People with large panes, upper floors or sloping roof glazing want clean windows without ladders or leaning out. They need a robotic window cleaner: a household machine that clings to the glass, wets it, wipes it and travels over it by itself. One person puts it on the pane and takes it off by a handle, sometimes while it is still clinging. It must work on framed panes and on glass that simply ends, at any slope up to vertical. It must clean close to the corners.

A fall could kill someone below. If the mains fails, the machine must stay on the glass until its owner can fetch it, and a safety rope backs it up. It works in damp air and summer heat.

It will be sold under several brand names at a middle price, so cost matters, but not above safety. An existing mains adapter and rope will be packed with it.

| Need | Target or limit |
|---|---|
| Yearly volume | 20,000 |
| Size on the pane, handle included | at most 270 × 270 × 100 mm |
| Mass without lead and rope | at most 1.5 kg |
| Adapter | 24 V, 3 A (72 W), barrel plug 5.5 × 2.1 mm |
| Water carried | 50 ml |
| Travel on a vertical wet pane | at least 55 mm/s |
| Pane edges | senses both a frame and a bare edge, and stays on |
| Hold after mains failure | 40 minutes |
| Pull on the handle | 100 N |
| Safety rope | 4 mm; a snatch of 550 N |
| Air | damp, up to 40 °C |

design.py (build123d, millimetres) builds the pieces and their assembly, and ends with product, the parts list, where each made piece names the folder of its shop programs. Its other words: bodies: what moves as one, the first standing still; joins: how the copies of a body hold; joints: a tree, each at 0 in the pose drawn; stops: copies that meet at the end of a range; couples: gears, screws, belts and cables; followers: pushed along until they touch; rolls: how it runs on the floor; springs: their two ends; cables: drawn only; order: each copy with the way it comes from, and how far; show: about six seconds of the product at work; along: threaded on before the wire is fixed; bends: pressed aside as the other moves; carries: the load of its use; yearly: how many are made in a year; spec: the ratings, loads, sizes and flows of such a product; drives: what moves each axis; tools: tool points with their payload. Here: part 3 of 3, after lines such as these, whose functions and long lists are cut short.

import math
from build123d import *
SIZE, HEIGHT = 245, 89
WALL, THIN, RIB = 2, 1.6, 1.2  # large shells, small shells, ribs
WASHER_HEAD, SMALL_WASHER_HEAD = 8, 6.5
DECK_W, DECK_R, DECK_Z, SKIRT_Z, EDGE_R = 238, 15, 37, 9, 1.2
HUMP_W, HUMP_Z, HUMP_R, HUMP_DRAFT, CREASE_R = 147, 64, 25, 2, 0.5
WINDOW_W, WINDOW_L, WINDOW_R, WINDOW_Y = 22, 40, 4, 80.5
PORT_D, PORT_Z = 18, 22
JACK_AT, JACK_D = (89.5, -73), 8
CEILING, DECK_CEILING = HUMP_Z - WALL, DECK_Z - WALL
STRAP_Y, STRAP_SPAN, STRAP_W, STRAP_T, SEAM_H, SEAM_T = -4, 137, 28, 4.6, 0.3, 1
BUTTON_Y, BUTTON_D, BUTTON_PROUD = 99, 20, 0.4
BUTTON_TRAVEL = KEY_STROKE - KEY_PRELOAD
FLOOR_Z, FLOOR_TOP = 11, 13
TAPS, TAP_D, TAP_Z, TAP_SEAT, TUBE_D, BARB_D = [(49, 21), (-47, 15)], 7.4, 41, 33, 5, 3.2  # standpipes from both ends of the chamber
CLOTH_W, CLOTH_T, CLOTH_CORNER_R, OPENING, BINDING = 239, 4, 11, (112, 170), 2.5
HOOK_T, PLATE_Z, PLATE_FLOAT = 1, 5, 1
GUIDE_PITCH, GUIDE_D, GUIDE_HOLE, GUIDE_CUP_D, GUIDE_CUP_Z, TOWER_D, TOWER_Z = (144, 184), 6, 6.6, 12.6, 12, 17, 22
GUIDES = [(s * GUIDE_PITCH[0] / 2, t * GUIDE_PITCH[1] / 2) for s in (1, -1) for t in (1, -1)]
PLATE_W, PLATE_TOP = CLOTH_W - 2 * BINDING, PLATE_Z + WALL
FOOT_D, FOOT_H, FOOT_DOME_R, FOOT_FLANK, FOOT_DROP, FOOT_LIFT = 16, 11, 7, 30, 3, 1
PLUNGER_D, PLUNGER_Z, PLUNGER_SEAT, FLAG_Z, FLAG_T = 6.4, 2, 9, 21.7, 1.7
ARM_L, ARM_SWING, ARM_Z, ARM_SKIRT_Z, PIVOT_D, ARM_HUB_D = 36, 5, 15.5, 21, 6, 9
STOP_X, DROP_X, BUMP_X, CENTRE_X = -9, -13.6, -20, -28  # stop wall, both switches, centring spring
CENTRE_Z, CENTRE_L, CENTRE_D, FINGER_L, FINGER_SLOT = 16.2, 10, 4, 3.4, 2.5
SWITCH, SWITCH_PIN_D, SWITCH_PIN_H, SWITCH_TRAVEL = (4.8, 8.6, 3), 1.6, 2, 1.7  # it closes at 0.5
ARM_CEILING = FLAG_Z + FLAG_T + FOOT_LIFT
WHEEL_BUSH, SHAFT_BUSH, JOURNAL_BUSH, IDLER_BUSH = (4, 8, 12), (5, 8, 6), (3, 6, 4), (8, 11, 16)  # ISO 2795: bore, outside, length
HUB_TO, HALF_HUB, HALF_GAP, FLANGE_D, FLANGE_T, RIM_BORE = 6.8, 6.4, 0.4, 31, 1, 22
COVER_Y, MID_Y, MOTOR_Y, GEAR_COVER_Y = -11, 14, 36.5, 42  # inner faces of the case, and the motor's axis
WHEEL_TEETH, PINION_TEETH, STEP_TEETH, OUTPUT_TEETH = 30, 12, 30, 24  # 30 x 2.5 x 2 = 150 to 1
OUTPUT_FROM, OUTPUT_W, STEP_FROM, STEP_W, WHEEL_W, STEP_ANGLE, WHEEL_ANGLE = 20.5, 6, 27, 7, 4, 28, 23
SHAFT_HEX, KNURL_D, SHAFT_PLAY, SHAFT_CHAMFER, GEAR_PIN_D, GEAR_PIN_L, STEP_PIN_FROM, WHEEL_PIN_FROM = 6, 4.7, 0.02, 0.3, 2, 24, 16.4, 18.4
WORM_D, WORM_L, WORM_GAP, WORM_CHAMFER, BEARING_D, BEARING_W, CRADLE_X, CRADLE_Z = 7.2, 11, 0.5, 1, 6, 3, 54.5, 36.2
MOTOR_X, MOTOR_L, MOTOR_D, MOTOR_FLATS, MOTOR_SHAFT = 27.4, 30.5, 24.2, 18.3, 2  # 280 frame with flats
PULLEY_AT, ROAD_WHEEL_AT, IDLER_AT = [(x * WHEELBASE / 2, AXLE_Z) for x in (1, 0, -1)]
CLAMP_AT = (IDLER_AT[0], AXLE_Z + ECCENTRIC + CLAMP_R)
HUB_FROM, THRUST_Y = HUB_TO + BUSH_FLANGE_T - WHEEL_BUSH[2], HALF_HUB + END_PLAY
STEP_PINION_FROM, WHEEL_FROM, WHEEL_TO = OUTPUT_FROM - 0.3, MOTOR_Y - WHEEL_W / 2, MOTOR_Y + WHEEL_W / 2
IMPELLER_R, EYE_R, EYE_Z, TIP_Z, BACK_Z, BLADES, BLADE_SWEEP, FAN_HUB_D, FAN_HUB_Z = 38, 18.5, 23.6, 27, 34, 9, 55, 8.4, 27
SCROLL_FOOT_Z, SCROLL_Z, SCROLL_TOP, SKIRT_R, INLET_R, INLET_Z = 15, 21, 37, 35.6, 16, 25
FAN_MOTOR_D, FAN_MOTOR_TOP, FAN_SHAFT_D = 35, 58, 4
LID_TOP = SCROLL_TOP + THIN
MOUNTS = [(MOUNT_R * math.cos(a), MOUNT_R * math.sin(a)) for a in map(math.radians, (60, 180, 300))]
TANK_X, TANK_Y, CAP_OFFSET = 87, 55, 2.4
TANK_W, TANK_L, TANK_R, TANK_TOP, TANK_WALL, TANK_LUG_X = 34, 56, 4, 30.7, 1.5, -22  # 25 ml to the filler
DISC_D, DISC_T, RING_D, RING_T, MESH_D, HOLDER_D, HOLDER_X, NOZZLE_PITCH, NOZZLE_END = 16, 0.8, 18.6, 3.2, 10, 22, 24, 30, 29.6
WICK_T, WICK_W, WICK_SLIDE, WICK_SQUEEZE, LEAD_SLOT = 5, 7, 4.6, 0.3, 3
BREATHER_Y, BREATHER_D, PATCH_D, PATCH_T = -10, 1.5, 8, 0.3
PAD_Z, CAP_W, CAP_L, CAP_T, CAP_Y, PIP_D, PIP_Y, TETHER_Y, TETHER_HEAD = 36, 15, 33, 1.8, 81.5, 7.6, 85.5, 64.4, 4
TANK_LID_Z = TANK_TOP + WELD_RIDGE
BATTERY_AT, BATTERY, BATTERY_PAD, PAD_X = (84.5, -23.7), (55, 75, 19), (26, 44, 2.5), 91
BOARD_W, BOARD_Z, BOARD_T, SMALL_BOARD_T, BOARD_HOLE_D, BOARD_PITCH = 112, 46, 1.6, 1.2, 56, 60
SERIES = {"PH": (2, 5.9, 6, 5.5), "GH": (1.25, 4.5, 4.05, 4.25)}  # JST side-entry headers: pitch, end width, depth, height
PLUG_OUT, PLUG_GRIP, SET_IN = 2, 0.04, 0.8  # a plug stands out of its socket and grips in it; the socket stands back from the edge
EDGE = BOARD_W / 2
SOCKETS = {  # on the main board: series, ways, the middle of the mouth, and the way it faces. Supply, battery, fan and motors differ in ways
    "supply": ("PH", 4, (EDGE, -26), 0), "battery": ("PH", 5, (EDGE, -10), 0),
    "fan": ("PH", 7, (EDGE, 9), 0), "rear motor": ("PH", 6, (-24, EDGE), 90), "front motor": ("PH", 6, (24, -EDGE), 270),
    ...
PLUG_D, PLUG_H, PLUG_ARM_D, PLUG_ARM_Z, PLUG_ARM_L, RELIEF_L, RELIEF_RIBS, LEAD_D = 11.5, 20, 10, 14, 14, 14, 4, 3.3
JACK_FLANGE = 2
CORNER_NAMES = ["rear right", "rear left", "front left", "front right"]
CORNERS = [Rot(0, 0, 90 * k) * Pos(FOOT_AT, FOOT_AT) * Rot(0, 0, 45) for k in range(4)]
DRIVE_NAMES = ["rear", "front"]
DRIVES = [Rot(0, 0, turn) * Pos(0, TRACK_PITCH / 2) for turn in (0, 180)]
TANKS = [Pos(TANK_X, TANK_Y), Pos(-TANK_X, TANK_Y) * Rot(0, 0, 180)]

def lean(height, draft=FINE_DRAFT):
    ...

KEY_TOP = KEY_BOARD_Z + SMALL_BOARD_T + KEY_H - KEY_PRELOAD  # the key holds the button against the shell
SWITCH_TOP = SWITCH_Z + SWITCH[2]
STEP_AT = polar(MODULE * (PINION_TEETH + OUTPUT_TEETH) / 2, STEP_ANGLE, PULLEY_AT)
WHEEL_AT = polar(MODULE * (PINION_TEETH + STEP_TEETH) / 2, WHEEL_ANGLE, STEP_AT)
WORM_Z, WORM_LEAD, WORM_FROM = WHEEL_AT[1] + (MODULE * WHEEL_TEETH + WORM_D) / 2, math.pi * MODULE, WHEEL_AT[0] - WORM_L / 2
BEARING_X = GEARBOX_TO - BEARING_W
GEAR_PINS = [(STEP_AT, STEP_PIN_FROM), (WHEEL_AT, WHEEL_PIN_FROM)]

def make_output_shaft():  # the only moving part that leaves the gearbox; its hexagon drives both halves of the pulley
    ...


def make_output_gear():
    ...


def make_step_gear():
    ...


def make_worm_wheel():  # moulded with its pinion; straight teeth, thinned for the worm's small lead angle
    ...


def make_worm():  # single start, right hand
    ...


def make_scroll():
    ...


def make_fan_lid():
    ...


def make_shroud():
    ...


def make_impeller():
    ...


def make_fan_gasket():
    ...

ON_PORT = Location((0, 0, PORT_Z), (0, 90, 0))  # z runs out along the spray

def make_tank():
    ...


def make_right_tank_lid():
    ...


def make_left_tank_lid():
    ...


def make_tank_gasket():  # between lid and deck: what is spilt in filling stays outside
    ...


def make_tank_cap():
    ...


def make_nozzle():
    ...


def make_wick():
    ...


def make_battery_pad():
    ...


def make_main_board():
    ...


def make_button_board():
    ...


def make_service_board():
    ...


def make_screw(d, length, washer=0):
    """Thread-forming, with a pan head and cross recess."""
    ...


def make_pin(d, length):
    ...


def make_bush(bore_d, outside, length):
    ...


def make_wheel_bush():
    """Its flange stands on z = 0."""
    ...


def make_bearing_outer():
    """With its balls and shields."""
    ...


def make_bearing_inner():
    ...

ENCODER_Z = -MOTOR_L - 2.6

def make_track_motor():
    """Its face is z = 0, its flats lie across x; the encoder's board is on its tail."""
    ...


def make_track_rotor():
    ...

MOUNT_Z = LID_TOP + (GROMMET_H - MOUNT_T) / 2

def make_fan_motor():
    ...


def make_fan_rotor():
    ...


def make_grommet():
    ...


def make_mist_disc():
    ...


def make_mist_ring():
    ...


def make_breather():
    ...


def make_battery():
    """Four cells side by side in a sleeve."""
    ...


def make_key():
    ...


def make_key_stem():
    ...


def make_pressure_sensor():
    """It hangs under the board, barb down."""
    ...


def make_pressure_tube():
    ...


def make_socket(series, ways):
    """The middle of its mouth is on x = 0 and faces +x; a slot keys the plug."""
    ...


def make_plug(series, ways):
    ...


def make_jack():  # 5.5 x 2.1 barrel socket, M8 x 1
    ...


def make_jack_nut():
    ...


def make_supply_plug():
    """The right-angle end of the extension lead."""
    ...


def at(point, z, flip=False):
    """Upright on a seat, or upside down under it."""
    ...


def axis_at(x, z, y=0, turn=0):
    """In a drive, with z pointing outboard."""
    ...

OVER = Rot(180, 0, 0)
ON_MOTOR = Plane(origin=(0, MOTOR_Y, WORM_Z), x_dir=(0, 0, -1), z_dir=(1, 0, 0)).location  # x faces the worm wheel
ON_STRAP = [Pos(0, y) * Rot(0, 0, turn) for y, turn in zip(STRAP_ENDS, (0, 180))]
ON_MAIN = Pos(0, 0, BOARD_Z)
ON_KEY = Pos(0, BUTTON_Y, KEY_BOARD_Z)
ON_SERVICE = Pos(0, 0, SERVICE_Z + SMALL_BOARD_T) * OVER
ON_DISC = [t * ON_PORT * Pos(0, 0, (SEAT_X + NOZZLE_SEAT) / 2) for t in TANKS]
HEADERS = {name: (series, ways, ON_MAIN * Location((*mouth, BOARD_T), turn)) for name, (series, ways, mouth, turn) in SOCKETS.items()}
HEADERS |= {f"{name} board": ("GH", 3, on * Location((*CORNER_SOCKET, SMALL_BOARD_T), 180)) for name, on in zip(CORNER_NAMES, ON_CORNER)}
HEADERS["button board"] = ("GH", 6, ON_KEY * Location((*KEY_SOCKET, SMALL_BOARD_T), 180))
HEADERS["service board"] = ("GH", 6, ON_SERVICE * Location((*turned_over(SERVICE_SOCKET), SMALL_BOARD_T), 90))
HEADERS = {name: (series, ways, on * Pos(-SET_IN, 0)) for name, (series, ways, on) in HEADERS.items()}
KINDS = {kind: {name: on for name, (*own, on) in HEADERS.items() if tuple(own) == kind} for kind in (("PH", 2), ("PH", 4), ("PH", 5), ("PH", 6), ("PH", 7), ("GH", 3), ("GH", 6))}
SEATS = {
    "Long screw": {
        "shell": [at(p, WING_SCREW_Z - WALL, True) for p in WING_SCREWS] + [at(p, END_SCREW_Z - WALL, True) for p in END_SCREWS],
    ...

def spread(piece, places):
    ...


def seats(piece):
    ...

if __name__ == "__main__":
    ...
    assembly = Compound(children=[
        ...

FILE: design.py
        *spread(make_wheel_bush(), [d * axis_at(*ROAD_WHEEL_AT, HUB_TO) for d in DRIVES]),  # Wheel bush
        *spread(make_bush(*IDLER_BUSH), [d * axis_at(*IDLER_AT, -HALF_HUB) for d in DRIVES]),  # Idler bush
        *spread(make_bush(*SHAFT_BUSH), [d * axis_at(*PULLEY_AT, THRUST_Y) for d in DRIVES]),  # Shaft bush
        *spread(make_bush(*JOURNAL_BUSH), [d * axis_at(*PULLEY_AT, -THRUST_Y) * OVER for d in DRIVES]),  # Journal bush
        *spread(make_output_shaft(), [d * axis_at(*PULLEY_AT) for d in DRIVES]),  # Output shaft
        *spread(make_output_gear(), [d * axis_at(*PULLEY_AT) for d in DRIVES]),  # Output gear
        *spread(make_pin(GEAR_PIN_D, GEAR_PIN_L), [d * axis_at(*p, start) for d in DRIVES for p, start in GEAR_PINS]),  # Gear pin
        *spread(make_step_gear(), [d * axis_at(*STEP_AT) for d in DRIVES]),  # Step gear
        *spread(make_worm_wheel(), [d * axis_at(*WHEEL_AT) for d in DRIVES]),  # Worm wheel
        *spread(make_worm(), [d * Pos(WORM_FROM + WORM_L, 0) * ON_MOTOR * OVER for d in DRIVES]),  # Worm
        *spread(make_bearing_outer(), [d * Pos(BEARING_X, 0) * ON_MOTOR for d in DRIVES]),  # Worm bearing outer
        *spread(make_bearing_inner(), [d * Pos(BEARING_X, 0) * ON_MOTOR for d in DRIVES]),  # Worm bearing inner
        *spread(make_track_motor(), [d * Pos(MOTOR_X, 0) * ON_MOTOR for d in DRIVES]),  # Track motor
        *spread(make_track_rotor(), [d * Pos(MOTOR_X, 0) * ON_MOTOR for d in DRIVES]),  # Track rotor
        Pos(0, 0, FLOOR_TOP) * make_fan_gasket(),  # Fan gasket-1
        Location() * make_scroll(),  # Scroll-1
        Location() * make_fan_lid(),  # Fan lid-1
        Location() * make_impeller(),  # Impeller-1
        Location() * make_shroud(),  # Shroud-1
        Location() * make_fan_motor(),  # Fan motor-1
        Location() * make_fan_rotor(),  # Fan rotor-1
        *spread(make_grommet(), [at(p, LID_TOP) for p in MOUNTS]),  # Grommet
        *spread(make_tank(), TANKS),  # Tank
        Pos(TANK_X, TANK_Y) * make_right_tank_lid(),  # Right tank lid-1
        Pos(-TANK_X, TANK_Y) * make_left_tank_lid(),  # Left tank lid-1
        *spread(make_tank_cap(), [Pos(s * (TANK_X + CAP_OFFSET), CAP_Y, PAD_Z) for s in (1, -1)]),  # Tank cap
        *spread(make_breather(), [Pos(s * TANK_X, TANK_Y + BREATHER_Y, TANK_LID_Z + TANK_WALL) for s in (1, -1)]),  # Breather
        *spread(make_tank_gasket(), [Pos(s * TANK_X, WINDOW_Y, TANK_LID_Z + TANK_WALL) for s in (1, -1)]),  # Tank gasket
        *spread(make_wick(), [t * Pos(0, 0, PORT_Z - WICK_T / 2) for t in TANKS]),  # Wick
        *spread(make_mist_disc(), ON_DISC),  # Mist disc
        *spread(make_mist_ring(), ON_DISC),  # Mist ring
        *spread(make_nozzle(), [t * ON_PORT for t in TANKS]),  # Nozzle
        at(BATTERY_AT, FLOOR_TOP) * make_battery(),  # Battery-1
        Pos(PAD_X, BATTERY_AT[1], FLOOR_TOP + BATTERY[2]) * make_battery_pad(),  # Battery pad-1
        ON_MAIN * make_main_board(),  # Main board-1
        ON_KEY * make_button_board(),  # Button board-1
        ON_SERVICE * make_service_board(),  # Service board-1
        ON_KEY * Pos(0, 0, SMALL_BOARD_T) * make_key(),  # Key-1
        ON_KEY * Pos(0, 0, SMALL_BOARD_T) * make_key_stem(),  # Key stem-1
        *spread(make_pressure_sensor(), [at(p, BOARD_Z) for p in TAPS]),  # Pressure sensor
        *spread(make_pressure_tube(), [at(p, 0) for p in TAPS]),  # Pressure tube
        *spread(make_socket("PH", 2), KINDS["PH", 2].values()),  # PH2 socket
        *spread(make_socket("PH", 4), KINDS["PH", 4].values()),  # PH4 socket
        *spread(make_socket("PH", 5), KINDS["PH", 5].values()),  # PH5 socket
        *spread(make_socket("PH", 6), KINDS["PH", 6].values()),  # PH6 socket
        *spread(make_socket("PH", 7), KINDS["PH", 7].values()),  # PH7 socket
        *spread(make_socket("GH", 3), KINDS["GH", 3].values()),  # GH3 socket
        *spread(make_socket("GH", 6), KINDS["GH", 6].values()),  # GH6 socket
        *spread(make_plug("PH", 2), KINDS["PH", 2].values()),  # PH2 plug
        *spread(make_plug("PH", 4), KINDS["PH", 4].values()),  # PH4 plug
        *spread(make_plug("PH", 5), KINDS["PH", 5].values()),  # PH5 plug
        *spread(make_plug("PH", 6), KINDS["PH", 6].values()),  # PH6 plug
        *spread(make_plug("PH", 7), KINDS["PH", 7].values()),  # PH7 plug
        *spread(make_plug("GH", 3), KINDS["GH", 3].values()),  # GH3 plug
        *spread(make_plug("GH", 6), KINDS["GH", 6].values()),  # GH6 plug
        at(JACK_AT, DECK_Z) * make_jack(),  # Jack-1
        at(JACK_AT, DECK_CEILING, True) * make_jack_nut(),  # Jack nut-1
        at(JACK_AT, DECK_Z + JACK_FLANGE) * make_supply_plug(),  # Supply plug-1
        *spread(make_screw(2.9, 9.5), seats("Long screw")),  # Long screw
        *spread(make_screw(2.9, 8), seats("Short screw")),  # Short screw
        *spread(make_screw(2.9, 6.5, WASHER_HEAD), seats("Washer screw")),  # Washer screw
        *spread(make_screw(2.2, 6.5), seats("Small screw")),  # Small screw
        *spread(make_screw(2.2, 8, SMALL_WASHER_HEAD), [d * axis_at(*CLAMP_AT, MID_Y + WALL) for d in DRIVES]),  # Clamp screw
    ])


# ---- The product

UP, DOWN = [0, 0, 1], [0, 0, -1]
BLACK, INNER = "#262b33 plastic", "#1b1c1f plastic"


def point(place, *local):
    return list((place * Pos(*local)).position)


def way(place, *local):
    return [round(b - a, 6) for a, b in zip(point(place, 0, 0, 0), point(place, *local))]


def copies(piece, count, start=0):
    return [f"{piece}-{start + k + 1}" for k in range(count)]


def screws(piece, use):
    groups = list(SEATS[piece])
    return copies(piece, len(SEATS[piece][use]), sum(len(SEATS[piece][g]) for g in groups[:groups.index(use)]))


def mate(name, half):
    series, ways, _ = HEADERS[name]
    return f"{series}{ways} {half}-{list(KINDS[series, ways]).index(name) + 1}"


def made(name, material, finish, **more):
    return {name: {"folder": name.lower().replace(" ", "_"), "material": material, "finish": finish, **more}}


def bought(name, what, material, finish, grams, **more):
    return {name: {"bought": what, "material": material, "finish": finish, "grams": grams, **more}}


def put(names, start=UP, travel=60, **more):
    return {"put": [names] if isinstance(names, str) else names, "from": start, "travel": travel, **more}


def group(name, first, *steps):
    return {"group": name, "steps": [{"put": [first] if isinstance(first, str) else first}, *steps]}


def lead(d, finish, *corners):
    """A cable along straight runs, bent at each corner with a radius of a little over three diameters."""
    corners, r = [Vector(*c) for c in corners], 3.3 * d
    runs = [(b - a).normalized() for a, b in zip(corners, corners[1:])]
    through = [(corners[0], runs[0])]
    for corner, before, after in zip(corners[1:], runs, runs[1:]):
        back = lean(r, before.get_angle(after) / 2)
        through += [(corner - before * back, before), (corner + after * back, after)]
    through.append((corners[-1], runs[-1]))
    return {"d": d, "finish": finish, "through": [["frame", [round(v, 2) for v in p], [round(v, 3) for v in w]] for p, w in through]}


def loom(cores, *corners):
    """Wires that run side by side along one way; each core is its diameter, its colour and its place across the way."""
    corners = [Vector(*c) for c in corners]
    runs = [(b - a).normalized() for a, b in zip(corners, corners[1:])]
    wires = []
    for d, colour, aside in cores:
        shift = Vector(UP).cross(runs[0]) * aside
        points = [corners[0] + shift]
        for corner, before, after in zip(corners[1:], runs, runs[1:]):
            mitre = shift - before * (shift.dot(after) / before.dot(before + after))
            points.append(corner + mitre)
            shift = mitre - after * mitre.dot(after)
        wires.append(lead(d, f"{colour} rubber", *points, corners[-1] + shift))
    return wires


def tail(name, length=7, aside=0):
    """A lead's start in its plug, and its first corner so far out."""
    series, _, on = HEADERS[name]
    return [point(on, PLUG_OUT + x, aside, SERIES[series][3] / 2) for x in (0, SET_IN + length)]


pieces = {
    **made("Chassis", "ABS", INNER), **made("Shell", "ABS", BLACK),
    **made("Strap", "TPU", "#121316 plastic"), **made("Strap core", "spring steel", "steel"),
    **made("Surround", "zinc", "chrome"), **made("Keeper", "galvanised steel DX51D", "zinc steel"),
    **made("Button", "PC", "#b8f0e0 plastic"), **made("Lens", "PC", "#30343a plastic"), **made("USB cover", "silicone", "black rubber"),
    **made("Cloth plate", "ABS", INNER), **made("Plate seal", "rubber EPDM", "black rubber", flexible=True), **made("Hook sheet", "fabric", "black fabric"),
    **made("Cloth", "fabric", "#b9bcc6 fabric"),
    **bought("Inner binding", "polyester binding tape 12 mm, 0.57 m", "fabric", "#d6d8e0 fabric", 1.5),
    **bought("Outer binding", "polyester binding tape 12 mm, 0.94 m", "fabric", "#d6d8e0 fabric", 2.5),
    **made("Plate spring", "stainless steel 304", "stainless steel"), **made("Foot spring", "stainless steel 304", "stainless steel"),
    **made("Centring spring", "stainless steel 304", "stainless steel"),

    **made("Corner arm", "PA6-GF30", INNER), **made("Plunger", "acetal (POM)", INNER), **made("Foot", "acetal (POM)", INNER),
    **made("Drive case", "ABS", INNER), **made("Track cover", "ABS", INNER), **made("Gear cover", "ABS", INNER),
    **made("Drive gasket", "foam", "dark grey foam"), **bought("Belt", "timing belt T5-200 x 16, steel cords, with a 3 mm silicone tread", "rubber", "black rubber", 19),
    **made("Drive pulley", "acetal (POM)", INNER), **made("Road wheel", "acetal (POM)", INNER), **made("Idler", "acetal (POM)", INNER),
    **made("Tensioner", "acetal (POM)", INNER), **made("Output shaft", "stainless steel 303", "stainless steel"),
    **made("Output gear", "sintered steel", "steel"), **made("Step gear", "sintered steel", "steel"),  # both hardened and oil-impregnated
    **made("Worm wheel", "acetal (POM)", "white plastic"), **made("Worm", "brass C360", "brass"),
    **made("Fan gasket", "foam", "dark grey foam"), **made("Scroll", "ABS", INNER), **made("Fan lid", "ABS", INNER),
    **made("Impeller", "PA6-GF30", "#3a3c40 plastic"), **made("Shroud", "PA6-GF30", "#3a3c40 plastic"),
    **made("Tank", "ABS", INNER), **made("Right tank lid", "ABS", "#2f3945 plastic"), **made("Left tank lid", "ABS", "#2f3945 plastic"),
    **made("Tank cap", "silicone", "#22262c rubber"), **made("Wick", "felt", "white felt"), **made("Nozzle", "ABS", INNER),
    **made("Tank gasket", "foam", "dark grey foam"), **made("Battery pad", "foam", "dark grey foam"),
    **made("Main board", "FR4", "green plastic"), **made("Button board", "FR4", "green plastic"),
    **made("Service board", "FR4", "green plastic"), **made("Corner board", "FR4", "green plastic"),
    "Axle": {"bought": "ISO2338 4x28", "material": "stainless steel 304"}, "Gear pin": {"bought": "ISO2338 2x24"},
    **bought("Wheel bush", "flanged sintered bronze bush 4 x 8 x 12", "sintered bronze", "bronze", 3.8),
    **bought("Idler bush", "sintered bronze bush 8 x 11 x 16", "sintered bronze", "bronze", 4.7),
    **bought("Shaft bush", "sintered bronze bush 5 x 8 x 6", "sintered bronze", "bronze", 1.2),
    **bought("Journal bush", "sintered bronze bush 3 x 6 x 4", "sintered bronze", "bronze", 0.6),
    **bought("Worm bearing outer", "ball bearing 692ZZ 2 x 6 x 3", "steel", "steel", 0.3),
    **bought("Worm bearing inner", "ball bearing 692ZZ 2 x 6 x 3", "steel", "steel", 0.1),
    **bought("Track motor", "DC motor 280 frame 24 V 4 W, 6600 rpm at 5.5 mN m, with Hall encoder and knurled shaft", "steel", "zinc steel", 32),
    **bought("Track rotor", "DC motor 280 frame 24 V 4 W, 6600 rpm at 5.5 mN m, with Hall encoder and knurled shaft", "steel", "steel", 18),
    **bought("Fan motor", "brushless motor 24 V 50 W 17000 rpm with driver, ball bearings and knurled shaft", "steel", "zinc steel", 62),
    **bought("Fan rotor", "brushless motor 24 V 50 W 17000 rpm with driver, ball bearings and knurled shaft", "steel", "steel", 38),
    **bought("Grommet", "rubber damping grommet 5.2 x 10 x 5.2", "rubber", "black rubber", 0.3),
    **bought("Mist disc", "piezo mesh atomiser 16 mm 160 kHz 1.5 W with silicone ring", "stainless steel 316", "stainless steel", 0.8),
    **bought("Mist ring", "piezo mesh atomiser 16 mm 160 kHz 1.5 W with silicone ring", "silicone", "white rubber", 0.5),
    **bought("Breather", "self-adhesive ePTFE vent patch 8 mm", "plastic", "white plastic", 0.02),
    **bought("Battery", "lithium-ion pack 4S 18500, 14.8 V 1800 mAh, cells for 5 A, with protection board and thermistor", "plastic", "#2d5fb0 plastic", 150),
    **bought("Switch", "surface-mount detector switch 8.6 x 4.8, 0.3 N, 1.7 travel", "plastic", "black plastic", 0.15),
    **bought("Switch pin", "surface-mount detector switch 8.6 x 4.8, 0.3 N, 1.7 travel", "plastic", "red plastic", 0.01),
    **bought("Key", "long-travel tactile switch 5.9 x 6 x 5, 5 N, 1.3 travel", "plastic", "black plastic", 0.15),
    **bought("Key stem", "long-travel tactile switch 5.9 x 6 x 5, 5 N, 1.3 travel", "plastic", "grey plastic", 0.03),
    **bought("Pressure sensor", "pressure sensor XGZP6859D, 5 kPa vacuum", "plastic", "black plastic", 0.3),
    **bought("Pressure tube", "silicone tube 3 x 5", "silicone", "white rubber", 0.1),
    "Jack": {"bought": "JACK 5.5x2.1", "finish": "chrome"}, "Jack nut": {"bought": "ISO4035 M8x1"},
    **bought("Supply plug", "right-angle DC plug 5.5 x 2.1 on a 4 m extension lead, 24 V 3 A", "PVC", "#1d2024 plastic", 8),
    "Long screw": {"bought": "TAPPING 2.9x9.5"}, "Short screw": {"bought": "TAPPING 2.9x8"}, "Small screw": {"bought": "TAPPING 2.2x6.5"},
    **bought("Clamp screw", "washer-head tapping screw 2.2 x 8", "steel", "zinc steel", 0.5, threads=[{"male": True, "d": 2.2, "pitch": -1, "from": [0, 0, 0], "to": [0, 0, -8]}]),
    **bought("Washer screw", "washer-head tapping screw 2.9 x 6.5", "steel", "zinc steel", 0.8, threads=[{"male": True, "d": 2.9, "pitch": -1.3, "from": [0, 0, 0], "to": [0, 0, -6.5]}])}
for series, ways in KINDS:
    pieces |= bought(f"{series}{ways} socket", f"JST {series} side-entry header, {ways} ways", "PA6", "#e8e2d0 plastic", 0.08 * ways)
    pieces |= bought(f"{series}{ways} plug", f"JST {series} plug with crimped contacts, {ways} ways", "PA6", "white plastic", 0.06 * ways)

bodies = {"frame": ["Chassis-1"], "fan": ["Fan rotor-1", "Impeller-1", "Shroud-1"], "button": ["Button-1"], "key": ["Key stem-1"],
          "plate": ["Cloth plate-1", "Plate seal-1", "Hook sheet-1"], "cloth": ["Cloth-1", "Inner binding-1", "Outer binding-1"]}
joints = [
    {"name": "fan", "type": "hinge", "on": "frame", "moves": "fan", "at": [0, 0, BACK_Z], "axis": DOWN},
    {"name": "button", "type": "slide", "on": "frame", "moves": "button", "at": [0, BUTTON_Y, HUMP_Z], "axis": UP, "range": [-BUTTON_TRAVEL, 0], "holds_by": ["Key-1", "Key stem-1"]},
    {"name": "key", "type": "slide", "on": "frame", "moves": "key", "at": [0, BUTTON_Y, KEY_TOP], "axis": UP, "range": [-BUTTON_TRAVEL, 0]},
    {"name": "plate", "type": "slide", "on": "frame", "moves": "plate", "at": [0, 0, GUIDE_CUP_Z], "axis": UP, "range": [-PLATE_FLOAT, PLATE_FLOAT], "holds_by": "load",
     "lifted": True},  # it follows the cloth as that swells or wears, with the robot on the pane
    {"name": "cloth", "type": "slide", "on": "plate", "moves": "cloth", "at": [0, 0, CLOTH_T], "axis": DOWN, "range": [0, 20],
     "loose": True}]  # hook and loop holds it, and it is peeled off
joins = [["Strap-1", "Strap core-1", "overmould"], ["Lens-1", "Chassis-1", "glue"], ["USB cover-1", "Chassis-1", "snap"],
         ["Plate seal-1", "Cloth plate-1", "glue"], ["Hook sheet-1", "Cloth plate-1", "glue"],
         ["Inner binding-1", "Cloth-1", "sew"], ["Outer binding-1", "Cloth-1", "sew"],
         ["Fan gasket-1", "Chassis-1", "glue"], ["Shroud-1", "Impeller-1", "weld"], ["Impeller-1", "Fan rotor-1", "press"],
         ["Battery pad-1", "Battery-1", "glue"], ["Key-1", "Button board-1", "solder"],
         ["Supply plug-1", "Jack-1", "press"]]  # the socket's contact spring grips it
stops = [{"joint": "button", "at": 0, "between": ["Button-1", "Shell-1"]}, {"joint": "button", "at": -BUTTON_TRAVEL, "between": ["Button-1", "Key-1"]},
         {"joint": "plate", "at": -PLATE_FLOAT, "between": ["Cloth plate-1", "Washer screw-1"]}, {"joint": "plate", "at": PLATE_FLOAT, "between": ["Cloth plate-1", "Chassis-1"]}]
springs = [{"copy": name, "from": ["plate", [*p, GUIDE_CUP_Z]], "to": ["frame", [*p, TOWER_Z]]} for name, p in zip(copies("Plate spring", 4), GUIDES)]
# Fan: 50 W in, 17000 rpm. Its 2600 Pa inside the lip seal give 91 N: 71 N on the tracks, which grip with 57 N, and the rest on cloth and feet.
#   On the battery the step-up converter keeps the rail at 24 V, and so the full hold. The tracks stop, and the controller eases to 1500 Pa:
#   32 N on the tracks grip with 26 N, beside the cloth's drag, against 14 N of weight, for 24 W at most, which an aged pack gives for 49 minutes.
drives = [{"joint": "fan", "by": ["Fan motor-1", "Fan rotor-1"], "rated": 0.022, "peak": 0.04, "speed": 102000, "brake": False}]
followers = [{"joint": "key", "between": ["Key stem-1", "Button-1"], "toward": 1}]
couples, groups = [], []

for k, (name, d) in enumerate(zip(DRIVE_NAMES, DRIVES)):
    n, out, inward, ahead = k + 1, way(d, 0, 1, 0), way(d, 0, -1, 0), way(d, 1, 0, 0)
    track, road, idler, step, shaft, rotor = (f"{name} {part}" for part in ("track", "road wheel", "idler", "step gear", "pinion", "rotor"))
    pulleys, idlers = ([f"{piece}-{n + half}" for half in (0, len(DRIVES))] for piece in ("Drive pulley", "Idler"))  # outboard half, inboard half
    bearing = [f"Worm bearing {ring}-{n}" for ring in ("outer", "inner")]
    bodies |= {track: [*pulleys, f"Output shaft-{n}", f"Output gear-{n}"], road: [f"Road wheel-{n}", f"Wheel bush-{n}"], idler: [*idlers, f"Idler bush-{n}"],
               step: [f"Step gear-{n}"], shaft: [f"Worm wheel-{n}"], rotor: [f"Track rotor-{n}", f"Worm-{n}", bearing[1]]}
    for joint, (x, z), y in ((track, PULLEY_AT, 0), (road, ROAD_WHEEL_AT, 0), (idler, IDLER_AT, 0), (step, STEP_AT, STEP_FROM), (shaft, WHEEL_AT, WHEEL_FROM)):
        joints.append({"name": joint, "type": "hinge", "on": "frame", "moves": joint, "at": point(d, x, y, z), "axis": [0, 1, 0]})
    joints.append({"name": rotor, "type": "hinge", "on": "frame", "moves": rotor, "at": point(d, MOTOR_X, MOTOR_Y, WORM_Z), "axis": [1, 0, 0]})
    couples += [{"follows": road, "drive": track, "between": [pulleys[0], f"Road wheel-{n}"], "belt": f"Belt-{n}"},  # it only rolls on the teeth's tips
                {"follows": idler, "drive": track, "between": [pulleys[0], idlers[0]], "belt": f"Belt-{n}"},
                {"follows": step, "drive": track, "ratio": -OUTPUT_TEETH / PINION_TEETH, "between": [f"Step gear-{n}", f"Output gear-{n}"]},
                {"follows": shaft, "drive": step, "ratio": -STEP_TEETH / PINION_TEETH, "between": [f"Worm wheel-{n}", f"Step gear-{n}"]},
                {"follows": rotor, "drive": shaft, "ratio": -WHEEL_TEETH, "between": [f"Worm-{n}", f"Worm wheel-{n}"]}]
    drives.append({"joint": track, "by": [f"Track motor-{n}", f"Track rotor-{n}"], "rated": 0.3, "peak": 0.5, "speed": 260, "brake": False})
    joins += [[f"Wheel bush-{n}", f"Road wheel-{n}", "press"], *[[f"Idler bush-{n}", half, "press"] for half in idlers],
              [f"Output gear-{n}", f"Output shaft-{n}", "press"], [f"Worm-{n}", f"Track rotor-{n}", "press"], [bearing[1], f"Track rotor-{n}", "press"],
              [f"Journal bush-{n}", f"Track cover-{n}", "press"], [f"Drive gasket-{n}", "Chassis-1", "glue"],
              *[[part, f"Drive case-{n}", "press"] for part in (f"Shaft bush-{n}", *copies("Axle", 2, 2 * k), *copies("Gear pin", 2, 2 * k))]]
    groups += [
        group(f"{road} bushed", f"Road wheel-{n}", put(f"Wheel bush-{n}", out, 30)),
        group(f"{idler} bushed", idlers[0], put(f"Idler bush-{n}", inward, 30)),
        group(f"{name} motor", [f"Track motor-{n}", f"Track rotor-{n}"], put(f"Worm-{n}", ahead, 25), put(bearing, ahead, 10)),
        group(f"{name} track cover", f"Track cover-{n}", put(f"Journal bush-{n}", out, 15)),
        group(f"{name} drive", f"Drive case-{n}", put(f"Shaft bush-{n}", inward, 30), put(copies("Axle", 2, 2 * k), inward, 40),
              put(copies("Gear pin", 2, 2 * k), out, 30), put(f"Output shaft-{n}", inward), put(f"Output gear-{n}", out, 30),
              put(f"Step gear-{n}", out, 30), put(f"Worm wheel-{n}", out, 30), put(f"@{name} motor", out, 35),
              # worm, teeth and pins get 2 g of synthetic PTFE grease (NLGI 2, friction 0.08) before the cover shuts them in
              put(f"Gear cover-{n}", out, 30), put(screws("Small screw", f"{name} gear cover"), out, 25),
              # the belt goes on slack, and is tensioned and clamped from outside once the track cover is on
              put(f"Tensioner-{n}", inward, 35), put(pulleys[0], inward, 35), put(f"@{idler} bushed", inward, 35),
              put(f"@{road} bushed", inward, 35), put(f"Belt-{n}", inward, 35), put([pulleys[1], idlers[1]], inward, 35),
              put(f"@{name} track cover", inward, 15), put(screws("Small screw", f"{name} track cover"), inward, 15), put(f"Clamp screw-{n}", out, 20))]

for k, (name, c) in enumerate(zip(CORNER_NAMES, CORNERS)):
    n = k + 1
    arm, foot = f"{name} arm", f"{name} foot"
    bodies |= {arm: [f"Corner arm-{n}", f"Foot spring-{n}"], foot: [f"Plunger-{n}", f"Foot-{n}"]}
    joints += [{"name": arm, "type": "hinge", "on": "frame", "moves": arm, "at": point(c, -ARM_L, 0, ARM_SKIRT_Z), "axis": UP, "range": [-ARM_SWING, ARM_SWING]},
               {"name": foot, "type": "slide", "on": arm, "moves": foot, "at": point(c, 0, 0, ARM_Z), "axis": UP, "range": [-FOOT_DROP, FOOT_LIFT], "holds_by": "load",
                "lifted": True}]  # it drops where the pane ends, with the robot still on it
    for kind, x, by, switch in (("drop", DROP_X, f"Plunger-{n}", 2 * n - 1), ("bump", BUMP_X, f"Corner arm-{n}", 2 * n)):
        joint = f"{name} {kind} switch"
        bodies[joint] = [f"Switch pin-{switch}"]
        joints.append({"name": joint, "type": "slide", "on": "frame", "moves": joint, "at": point(c, x, 0, SWITCH_TOP), "axis": UP, "range": [-SWITCH_TRAVEL, 0]})
        followers.append({"joint": joint, "between": [f"Switch pin-{switch}", by], "toward": 1})
        joins.append([f"Switch-{switch}", f"Corner board-{n}", "solder"])
    stops += [*[{"joint": arm, "at": s * ARM_SWING, "between": [f"Corner arm-{n}", "Chassis-1"]} for s in (1, -1)],
              {"joint": foot, "at": -FOOT_DROP, "between": [f"Plunger-{n}", "Chassis-1"]}, {"joint": foot, "at": FOOT_LIFT, "between": [f"Plunger-{n}", f"Corner arm-{n}"]}]
    springs += [{"copy": f"Foot spring-{n}", "from": [foot, point(c, 0, 0, PLUNGER_SEAT)], "to": [arm, point(c, 0, 0, ARM_CEILING)]},
                {"copy": f"Centring spring-{n}", "from": ["frame", point(c, CENTRE_X, -CENTRE_L / 2, CENTRE_Z)], "to": [arm, point(c, CENTRE_X, CENTRE_L / 2, CENTRE_Z)], "window": True}]
    joins += [[f"Foot-{n}", f"Plunger-{n}", "weld"], [mate(f"{name} board", "socket"), f"Corner board-{n}", "solder"]]
    groups += [group(f"{name} board", f"Corner board-{n}", put(mate(f"{name} board", "socket"), UP, 10),
                     *[put([f"Switch-{s}", f"Switch pin-{s}"], UP, 10) for s in (2 * n - 1, 2 * n)], put(mate(f"{name} board", "plug"), way(c, -1, 0, 0), 10)),
               group(f"{name} plunger", f"Plunger-{n}", put(f"Foot-{n}", DOWN, 15), put(f"Foot spring-{n}", UP, 25))]

for k, (name, t) in enumerate(zip(("right", "left"), TANKS)):
    n, lid, out = k + 1, f"{name.title()} tank lid-1", way(t, 1, 0, 0)
    joins += [[lid, f"Tank-{n}", "weld"], [f"Tank cap-{n}", lid, "snap"], [f"Breather-{n}", lid, "glue"], [f"Tank gasket-{n}", lid, "glue"], [f"Wick-{n}", f"Tank-{n}", "press"],
              [f"Pressure sensor-{n}", "Main board-1", "solder"], [f"Pressure tube-{n}", "Chassis-1", "press"], [f"Pressure tube-{n}", f"Pressure sensor-{n}", "press"]]
    groups.append(group(f"{name} tank", f"Tank-{n}", {"put": [f"Wick-{n}"], "path": [way(t, -WICK_SLIDE, 0, 0), [0, 0, 20]]}, put(lid, UP, 20), put([f"Breather-{n}", f"Tank gasket-{n}"], UP, 10),
                        put([f"Mist disc-{n}", f"Mist ring-{n}"], out, 15), put(f"Nozzle-{n}", out, 15), put(screws("Small screw", f"{name} nozzle"), out, 15)))

joins += [[mate(name, "plug"), mate(name, "socket"), "press"] for name in HEADERS]  # its contacts grip a PH plug, a latch holds a GH plug
joins += [[mate(name, "socket"), "Main board-1", "solder"] for name in SOCKETS]
joins += [[mate("button board", "socket"), "Button board-1", "solder"], [mate("service board", "socket"), "Service board-1", "solder"]]


def plug_in(*names):
    return put([mate(name, "plug") for name in names], way(HEADERS[names[0]][2], 1, 0, 0), 8)


order = [
    {"put": ["Chassis-1"]}, put("Lens-1"),
    group("service board", "Service board-1", put(mate("service board", "socket"), DOWN, 10), plug_in("service board")),
    put("@service board"), put(screws("Small screw", "service board")),
    put(["Fan gasket-1", *copies("Drive gasket", 2)]), put(copies("Pressure tube", 2)),
    *groups,
    put("@rear drive"), put("@front drive"), put(screws("Washer screw", "drives")),
    put("Scroll-1"),
    group("impeller", "Impeller-1", put("Shroud-1", DOWN, 15)),
    group("fan motor", ["Fan motor-1", "Fan rotor-1"], put(copies("Grommet", 3), UP, 20)),
    group("fan", "Fan lid-1", put("@fan motor", UP, 30), put(screws("Washer screw", "fan motor"), UP, 25), put("@impeller", DOWN, 20)),
    put("@fan"), put(screws("Long screw", "fan")),
    *[put(f"@{name} board") for name in CORNER_NAMES], put(screws("Small screw", "corner boards")), put(copies("Centring spring", 4)),
    # each plunger stands on its foot in the assembly nest, with its spring in it, and its arm comes down over it
    *[put(f"@{name} plunger") for name in CORNER_NAMES], put(copies("Corner arm", 4)), put(screws("Washer screw", "pivots")),
    put("@right tank"), put("@left tank"), put(screws("Long screw", "tanks")), put("Battery-1"), put("Battery pad-1"),
    group("main board", "Main board-1", put([mate(name, "socket") for name in SOCKETS], UP, 10), put(copies("Pressure sensor", 2), DOWN, 10)),
    put("@main board"), put(screws("Short screw", "main board")),
    *[plug_in(*[name for name, socket in SOCKETS.items() if socket[3] == turn]) for turn in (0, 90, 180, 270)],
    group("strap", "Strap core-1", {"put": ["Strap-1"], "in_place": "poured"}),  # injected round the core in its mould
    group("button board", "Button board-1", put(["Key-1", "Key stem-1"], UP, 10), put(mate("button board", "socket"), UP, 10), plug_in("button board")),
    group("shell", "Shell-1", put(copies("Surround", 2), DOWN), put("@strap", UP, 30),
          *[{"put": [f"Keeper-{k + 1}"], "path": [way(on, 0, -12, 0), [0, 0, -55]]} for k, on in enumerate(ON_STRAP)],
          put(screws("Short screw", "keepers"), DOWN), put("Button-1", DOWN), put("@button board", DOWN), put(screws("Small screw", "button board"), DOWN),
          put("Jack-1"), put("Jack nut-1", DOWN)),
    put("@shell", UP, 70), put(screws("Long screw", "shell"), DOWN),
    put(copies("Plate spring", 4), DOWN, 30),
    group("plate", "Cloth plate-1", put("Plate seal-1", UP, 15), put("Hook sheet-1", DOWN, 10)),
    put("@plate", DOWN, 25), put(screws("Washer screw", "plate"), DOWN, 25), put("USB cover-1", DOWN, 25),
    group("cloth", "Cloth-1", {"put": ["Inner binding-1", "Outer binding-1"], "in_place": "threaded"}),  # folded over the edges and sewn
    put("@cloth", DOWN, 20), put(copies("Tank cap", 2), UP, 20), put("Supply plug-1", UP, 25)]

# Rails: 24 V 3 A from the adapter, by jack and supply lead to fuse F1, and through Q8 to the motor rail; U2 makes 3.3 V 0.5 A of that.
#   14.8 V 1.8 Ah from the pack, 4 A at most on two contacts a pole, to battery switch Q3. When the adapter fails, U9 steps it up to 24 V 2.2 A.
#   The controller shuts Q3 before the fan starts, and opens it at a long press of the button: the pack then loses 25 uA.
#   Charger U3 takes 0.25 A from the adapter to 16.8 V within 0.7%, watches the thermistor and ends the charge by itself.
#   The controller lets it charge only with the track motors off, and pauses the mist discs when the tracks draw over 12 W.
# Fan, 2.1 A: driver in the motor; power, speed command and tacho in the fan lead.
# Track motors, 0.25 A, limited to 0.4 A: H-bridges U4 and U5 with current sensing; motor and encoder share one lead each.
# Mist discs, 1.5 W each: Q1 and Q2, twin leads. Corner switches: one resistor ladder and three-core lead a corner.
# Pressure and inertial sensors sit on the main board. The button's lead brings key and lamps; the key cuts both bridges through D8,
#   and the controller then lets them only drive back creep, while the fan keeps its hold. The service lead brings USB and indicator.
DROP_LINE, UNDER_DECK, LOOP_Z = EDGE + PLUG_OUT + 7, DECK_CEILING - 0.9, 54
POWER_CORES = [(1.2, "red", -1.4), (1.2, "black", -0.1), (1.5, "grey", 1.3)]  # grey: the signal cores in one sleeve
SUPPLY_CORES = [(1.1, colour, 1.2 * (k - 1.5)) for k, colour in enumerate(("red", "red", "black", "black"))]  # a contact bears 2 A
FAN_CORES = [*[(d, colour, aside - 0.6) for d, colour, aside in SUPPLY_CORES], (1.2, "grey", 2.45)]
SIGNAL_CORES = [(0.7, "red", -1.1), (0.7, "black", -0.35), (1.4, "grey", 0.75)]
CORNER_CORES = [(0.7, "red", -0.75), (0.7, "yellow", 0), (0.7, "black", 0.75)]
jack_x, jack_y = JACK_AT
relief = (jack_x, jack_y - PLUG_ARM_L - RELIEF_L, DECK_Z + JACK_FLANGE + PLUG_ARM_Z)
cables = [
    {"d": LEAD_D, "finish": "black rubber", "through": [["frame", list(relief), [0, -1, 0]], ["frame", [92, -161, 42], [0.15, -0.85, -0.5]],
                                                        ["frame", [100, -183, 24], [0.35, -0.7, -0.6]], ["frame", [119, -209, LEAD_D / 2], [0.55, -0.8, -0.2]]]},
    *loom(FAN_CORES, *tail("fan", 8), (DROP_LINE + 1, -1, MOUNT_Z + 1.8), (FAN_MOTOR_D / 2 - 0.8, -1, MOUNT_Z + 1.8)),
    # 105 long: enough to lift the shell, and 20 too short to reach the fan's rotor however it folds
    *loom(SIGNAL_CORES, *tail("button"), (-EDGE, 76, LOOP_Z), (-EDGE, 104, LOOP_Z), (-37, 104, LOOP_Z), *tail("button board", 15)[::-1]),
    *loom(SIGNAL_CORES, *tail("service"), (-DROP_LINE + 5, 5, 23), *tail("service board", 6)[::-1])]
cables += loom(SUPPLY_CORES, *tail("supply", 8), (DROP_LINE, -64, 36), (72, jack_y, 17), (jack_x, jack_y, 17), (jack_x, jack_y, DECK_Z - 13))
for k, colour in enumerate(("red", "red", "yellow", "black", "black")):
    start, corner = tail("battery", 7, SERIES["PH"][0] * (k - 2))
    cables.append(lead(1.5, f"{colour} rubber", start, corner, (*corner[:2], FLOOR_TOP + BATTERY[2])))
for name, d in zip(DRIVE_NAMES, DRIVES):
    cables += loom(POWER_CORES, *tail(f"{name} motor", 8), *[point(d, x, MOTOR_Y - 7.5, WORM_Z) for x in (-24, MOTOR_X + ENCODER_Z - 5)])
for name, side, on in zip(("right", "left"), (1, -1), ON_DISC):
    for aside, colour in ((-0.5, "red rubber"), (0.5, "black rubber")):
        x, y, z = point(on, -DISC_D / 2, aside * side, 0)
        front = TANK_Y - TANK_L / 2 - 2.2 + aside
        cables.append(lead(0.8, colour, *tail(f"{name} nozzle", 7, 2 * aside * side), (side * DROP_LINE, front, UNDER_DECK - 2),
                           (x + side * aside, front, UNDER_DECK), (x, y, UNDER_DECK), (x, y, z)))
for name, c in zip(CORNER_NAMES, CORNERS):
    start, corner = tail(f"{name} board", 5.5)
    sx, sy = (math.copysign(1, v) for v in start[:2])
    over = TANK_LID_Z - 1.4
    cables += loom(CORNER_CORES, start, corner, (*corner[:2], over), (sx * DROP_LINE, sy * 85.2, over), (sx * DROP_LINE, sy * 68, 47), *tail(name)[::-1])

product = {
    "name": "Robotic window cleaner",
    "yearly": 20000,
    "pieces": pieces, "bodies": bodies, "joins": joins, "joints": joints, "stops": stops, "couples": couples, "followers": followers,
    "bends": [["Plate seal-1", "Chassis-1"]], "springs": springs, "drives": drives, "cables": cables, "order": order,
    "tools": [{"on": "Cloth-1", "at": [0, 0, 0], "payload_kg": 0.05}],  # the load is the water in both tanks
    "rolls": {"along": [1, 0, 0], "wheels": [[f"{name} track", f"Drive pulley-{k + 1}"] for k, name in enumerate(DRIVE_NAMES)], "driven_by": "rear track"},
    "carries": [{"on": ["Chassis-1"], "newtons": 90}],  # 2600 Pa inside the plate's seal
    "show": [{"move": {"button": -BUTTON_TRAVEL}, "seconds": 0.3},
             {"move": {"button": 0, "fan": 1000}, "light": True, "seconds": 0.7},
             {"move": {"rear track": 600, "front track": 600, "fan": 4300}, "seconds": 2.2, "steady": True},
             {"move": {"rear right arm": ARM_SWING, "front right arm": -ARM_SWING, "fan": 4750}, "seconds": 0.3, "steady": True},
             {"move": {"rear right arm": 0, "front right arm": 0, "fan": 5200}, "seconds": 0.3, "steady": True},
             {"move": {"rear track": 0, "front track": 0, "fan": 8500}, "seconds": 2.2, "steady": True}],
    "spec": {"size": [SIZE, SIZE, HEIGHT], "grams": 1420, "volts": 24, "watts": 72,
             "loads": [{"on": "Strap-1", "newtons": 100, "way": UP, "at": [0, STRAP_Y, HEIGHT - STRAP_T]}],  # pulled off the pane with the fan running
             "flows": [{"of": "air", "bar": 0.026, "in": [INLET_R / 2, 0, SCROLL_Z], "out": [-PLATE_W / 2 + 5, 0, PLATE_TOP + 1], "bore": 2}]}}  # the exhaust spreads over 14 slots
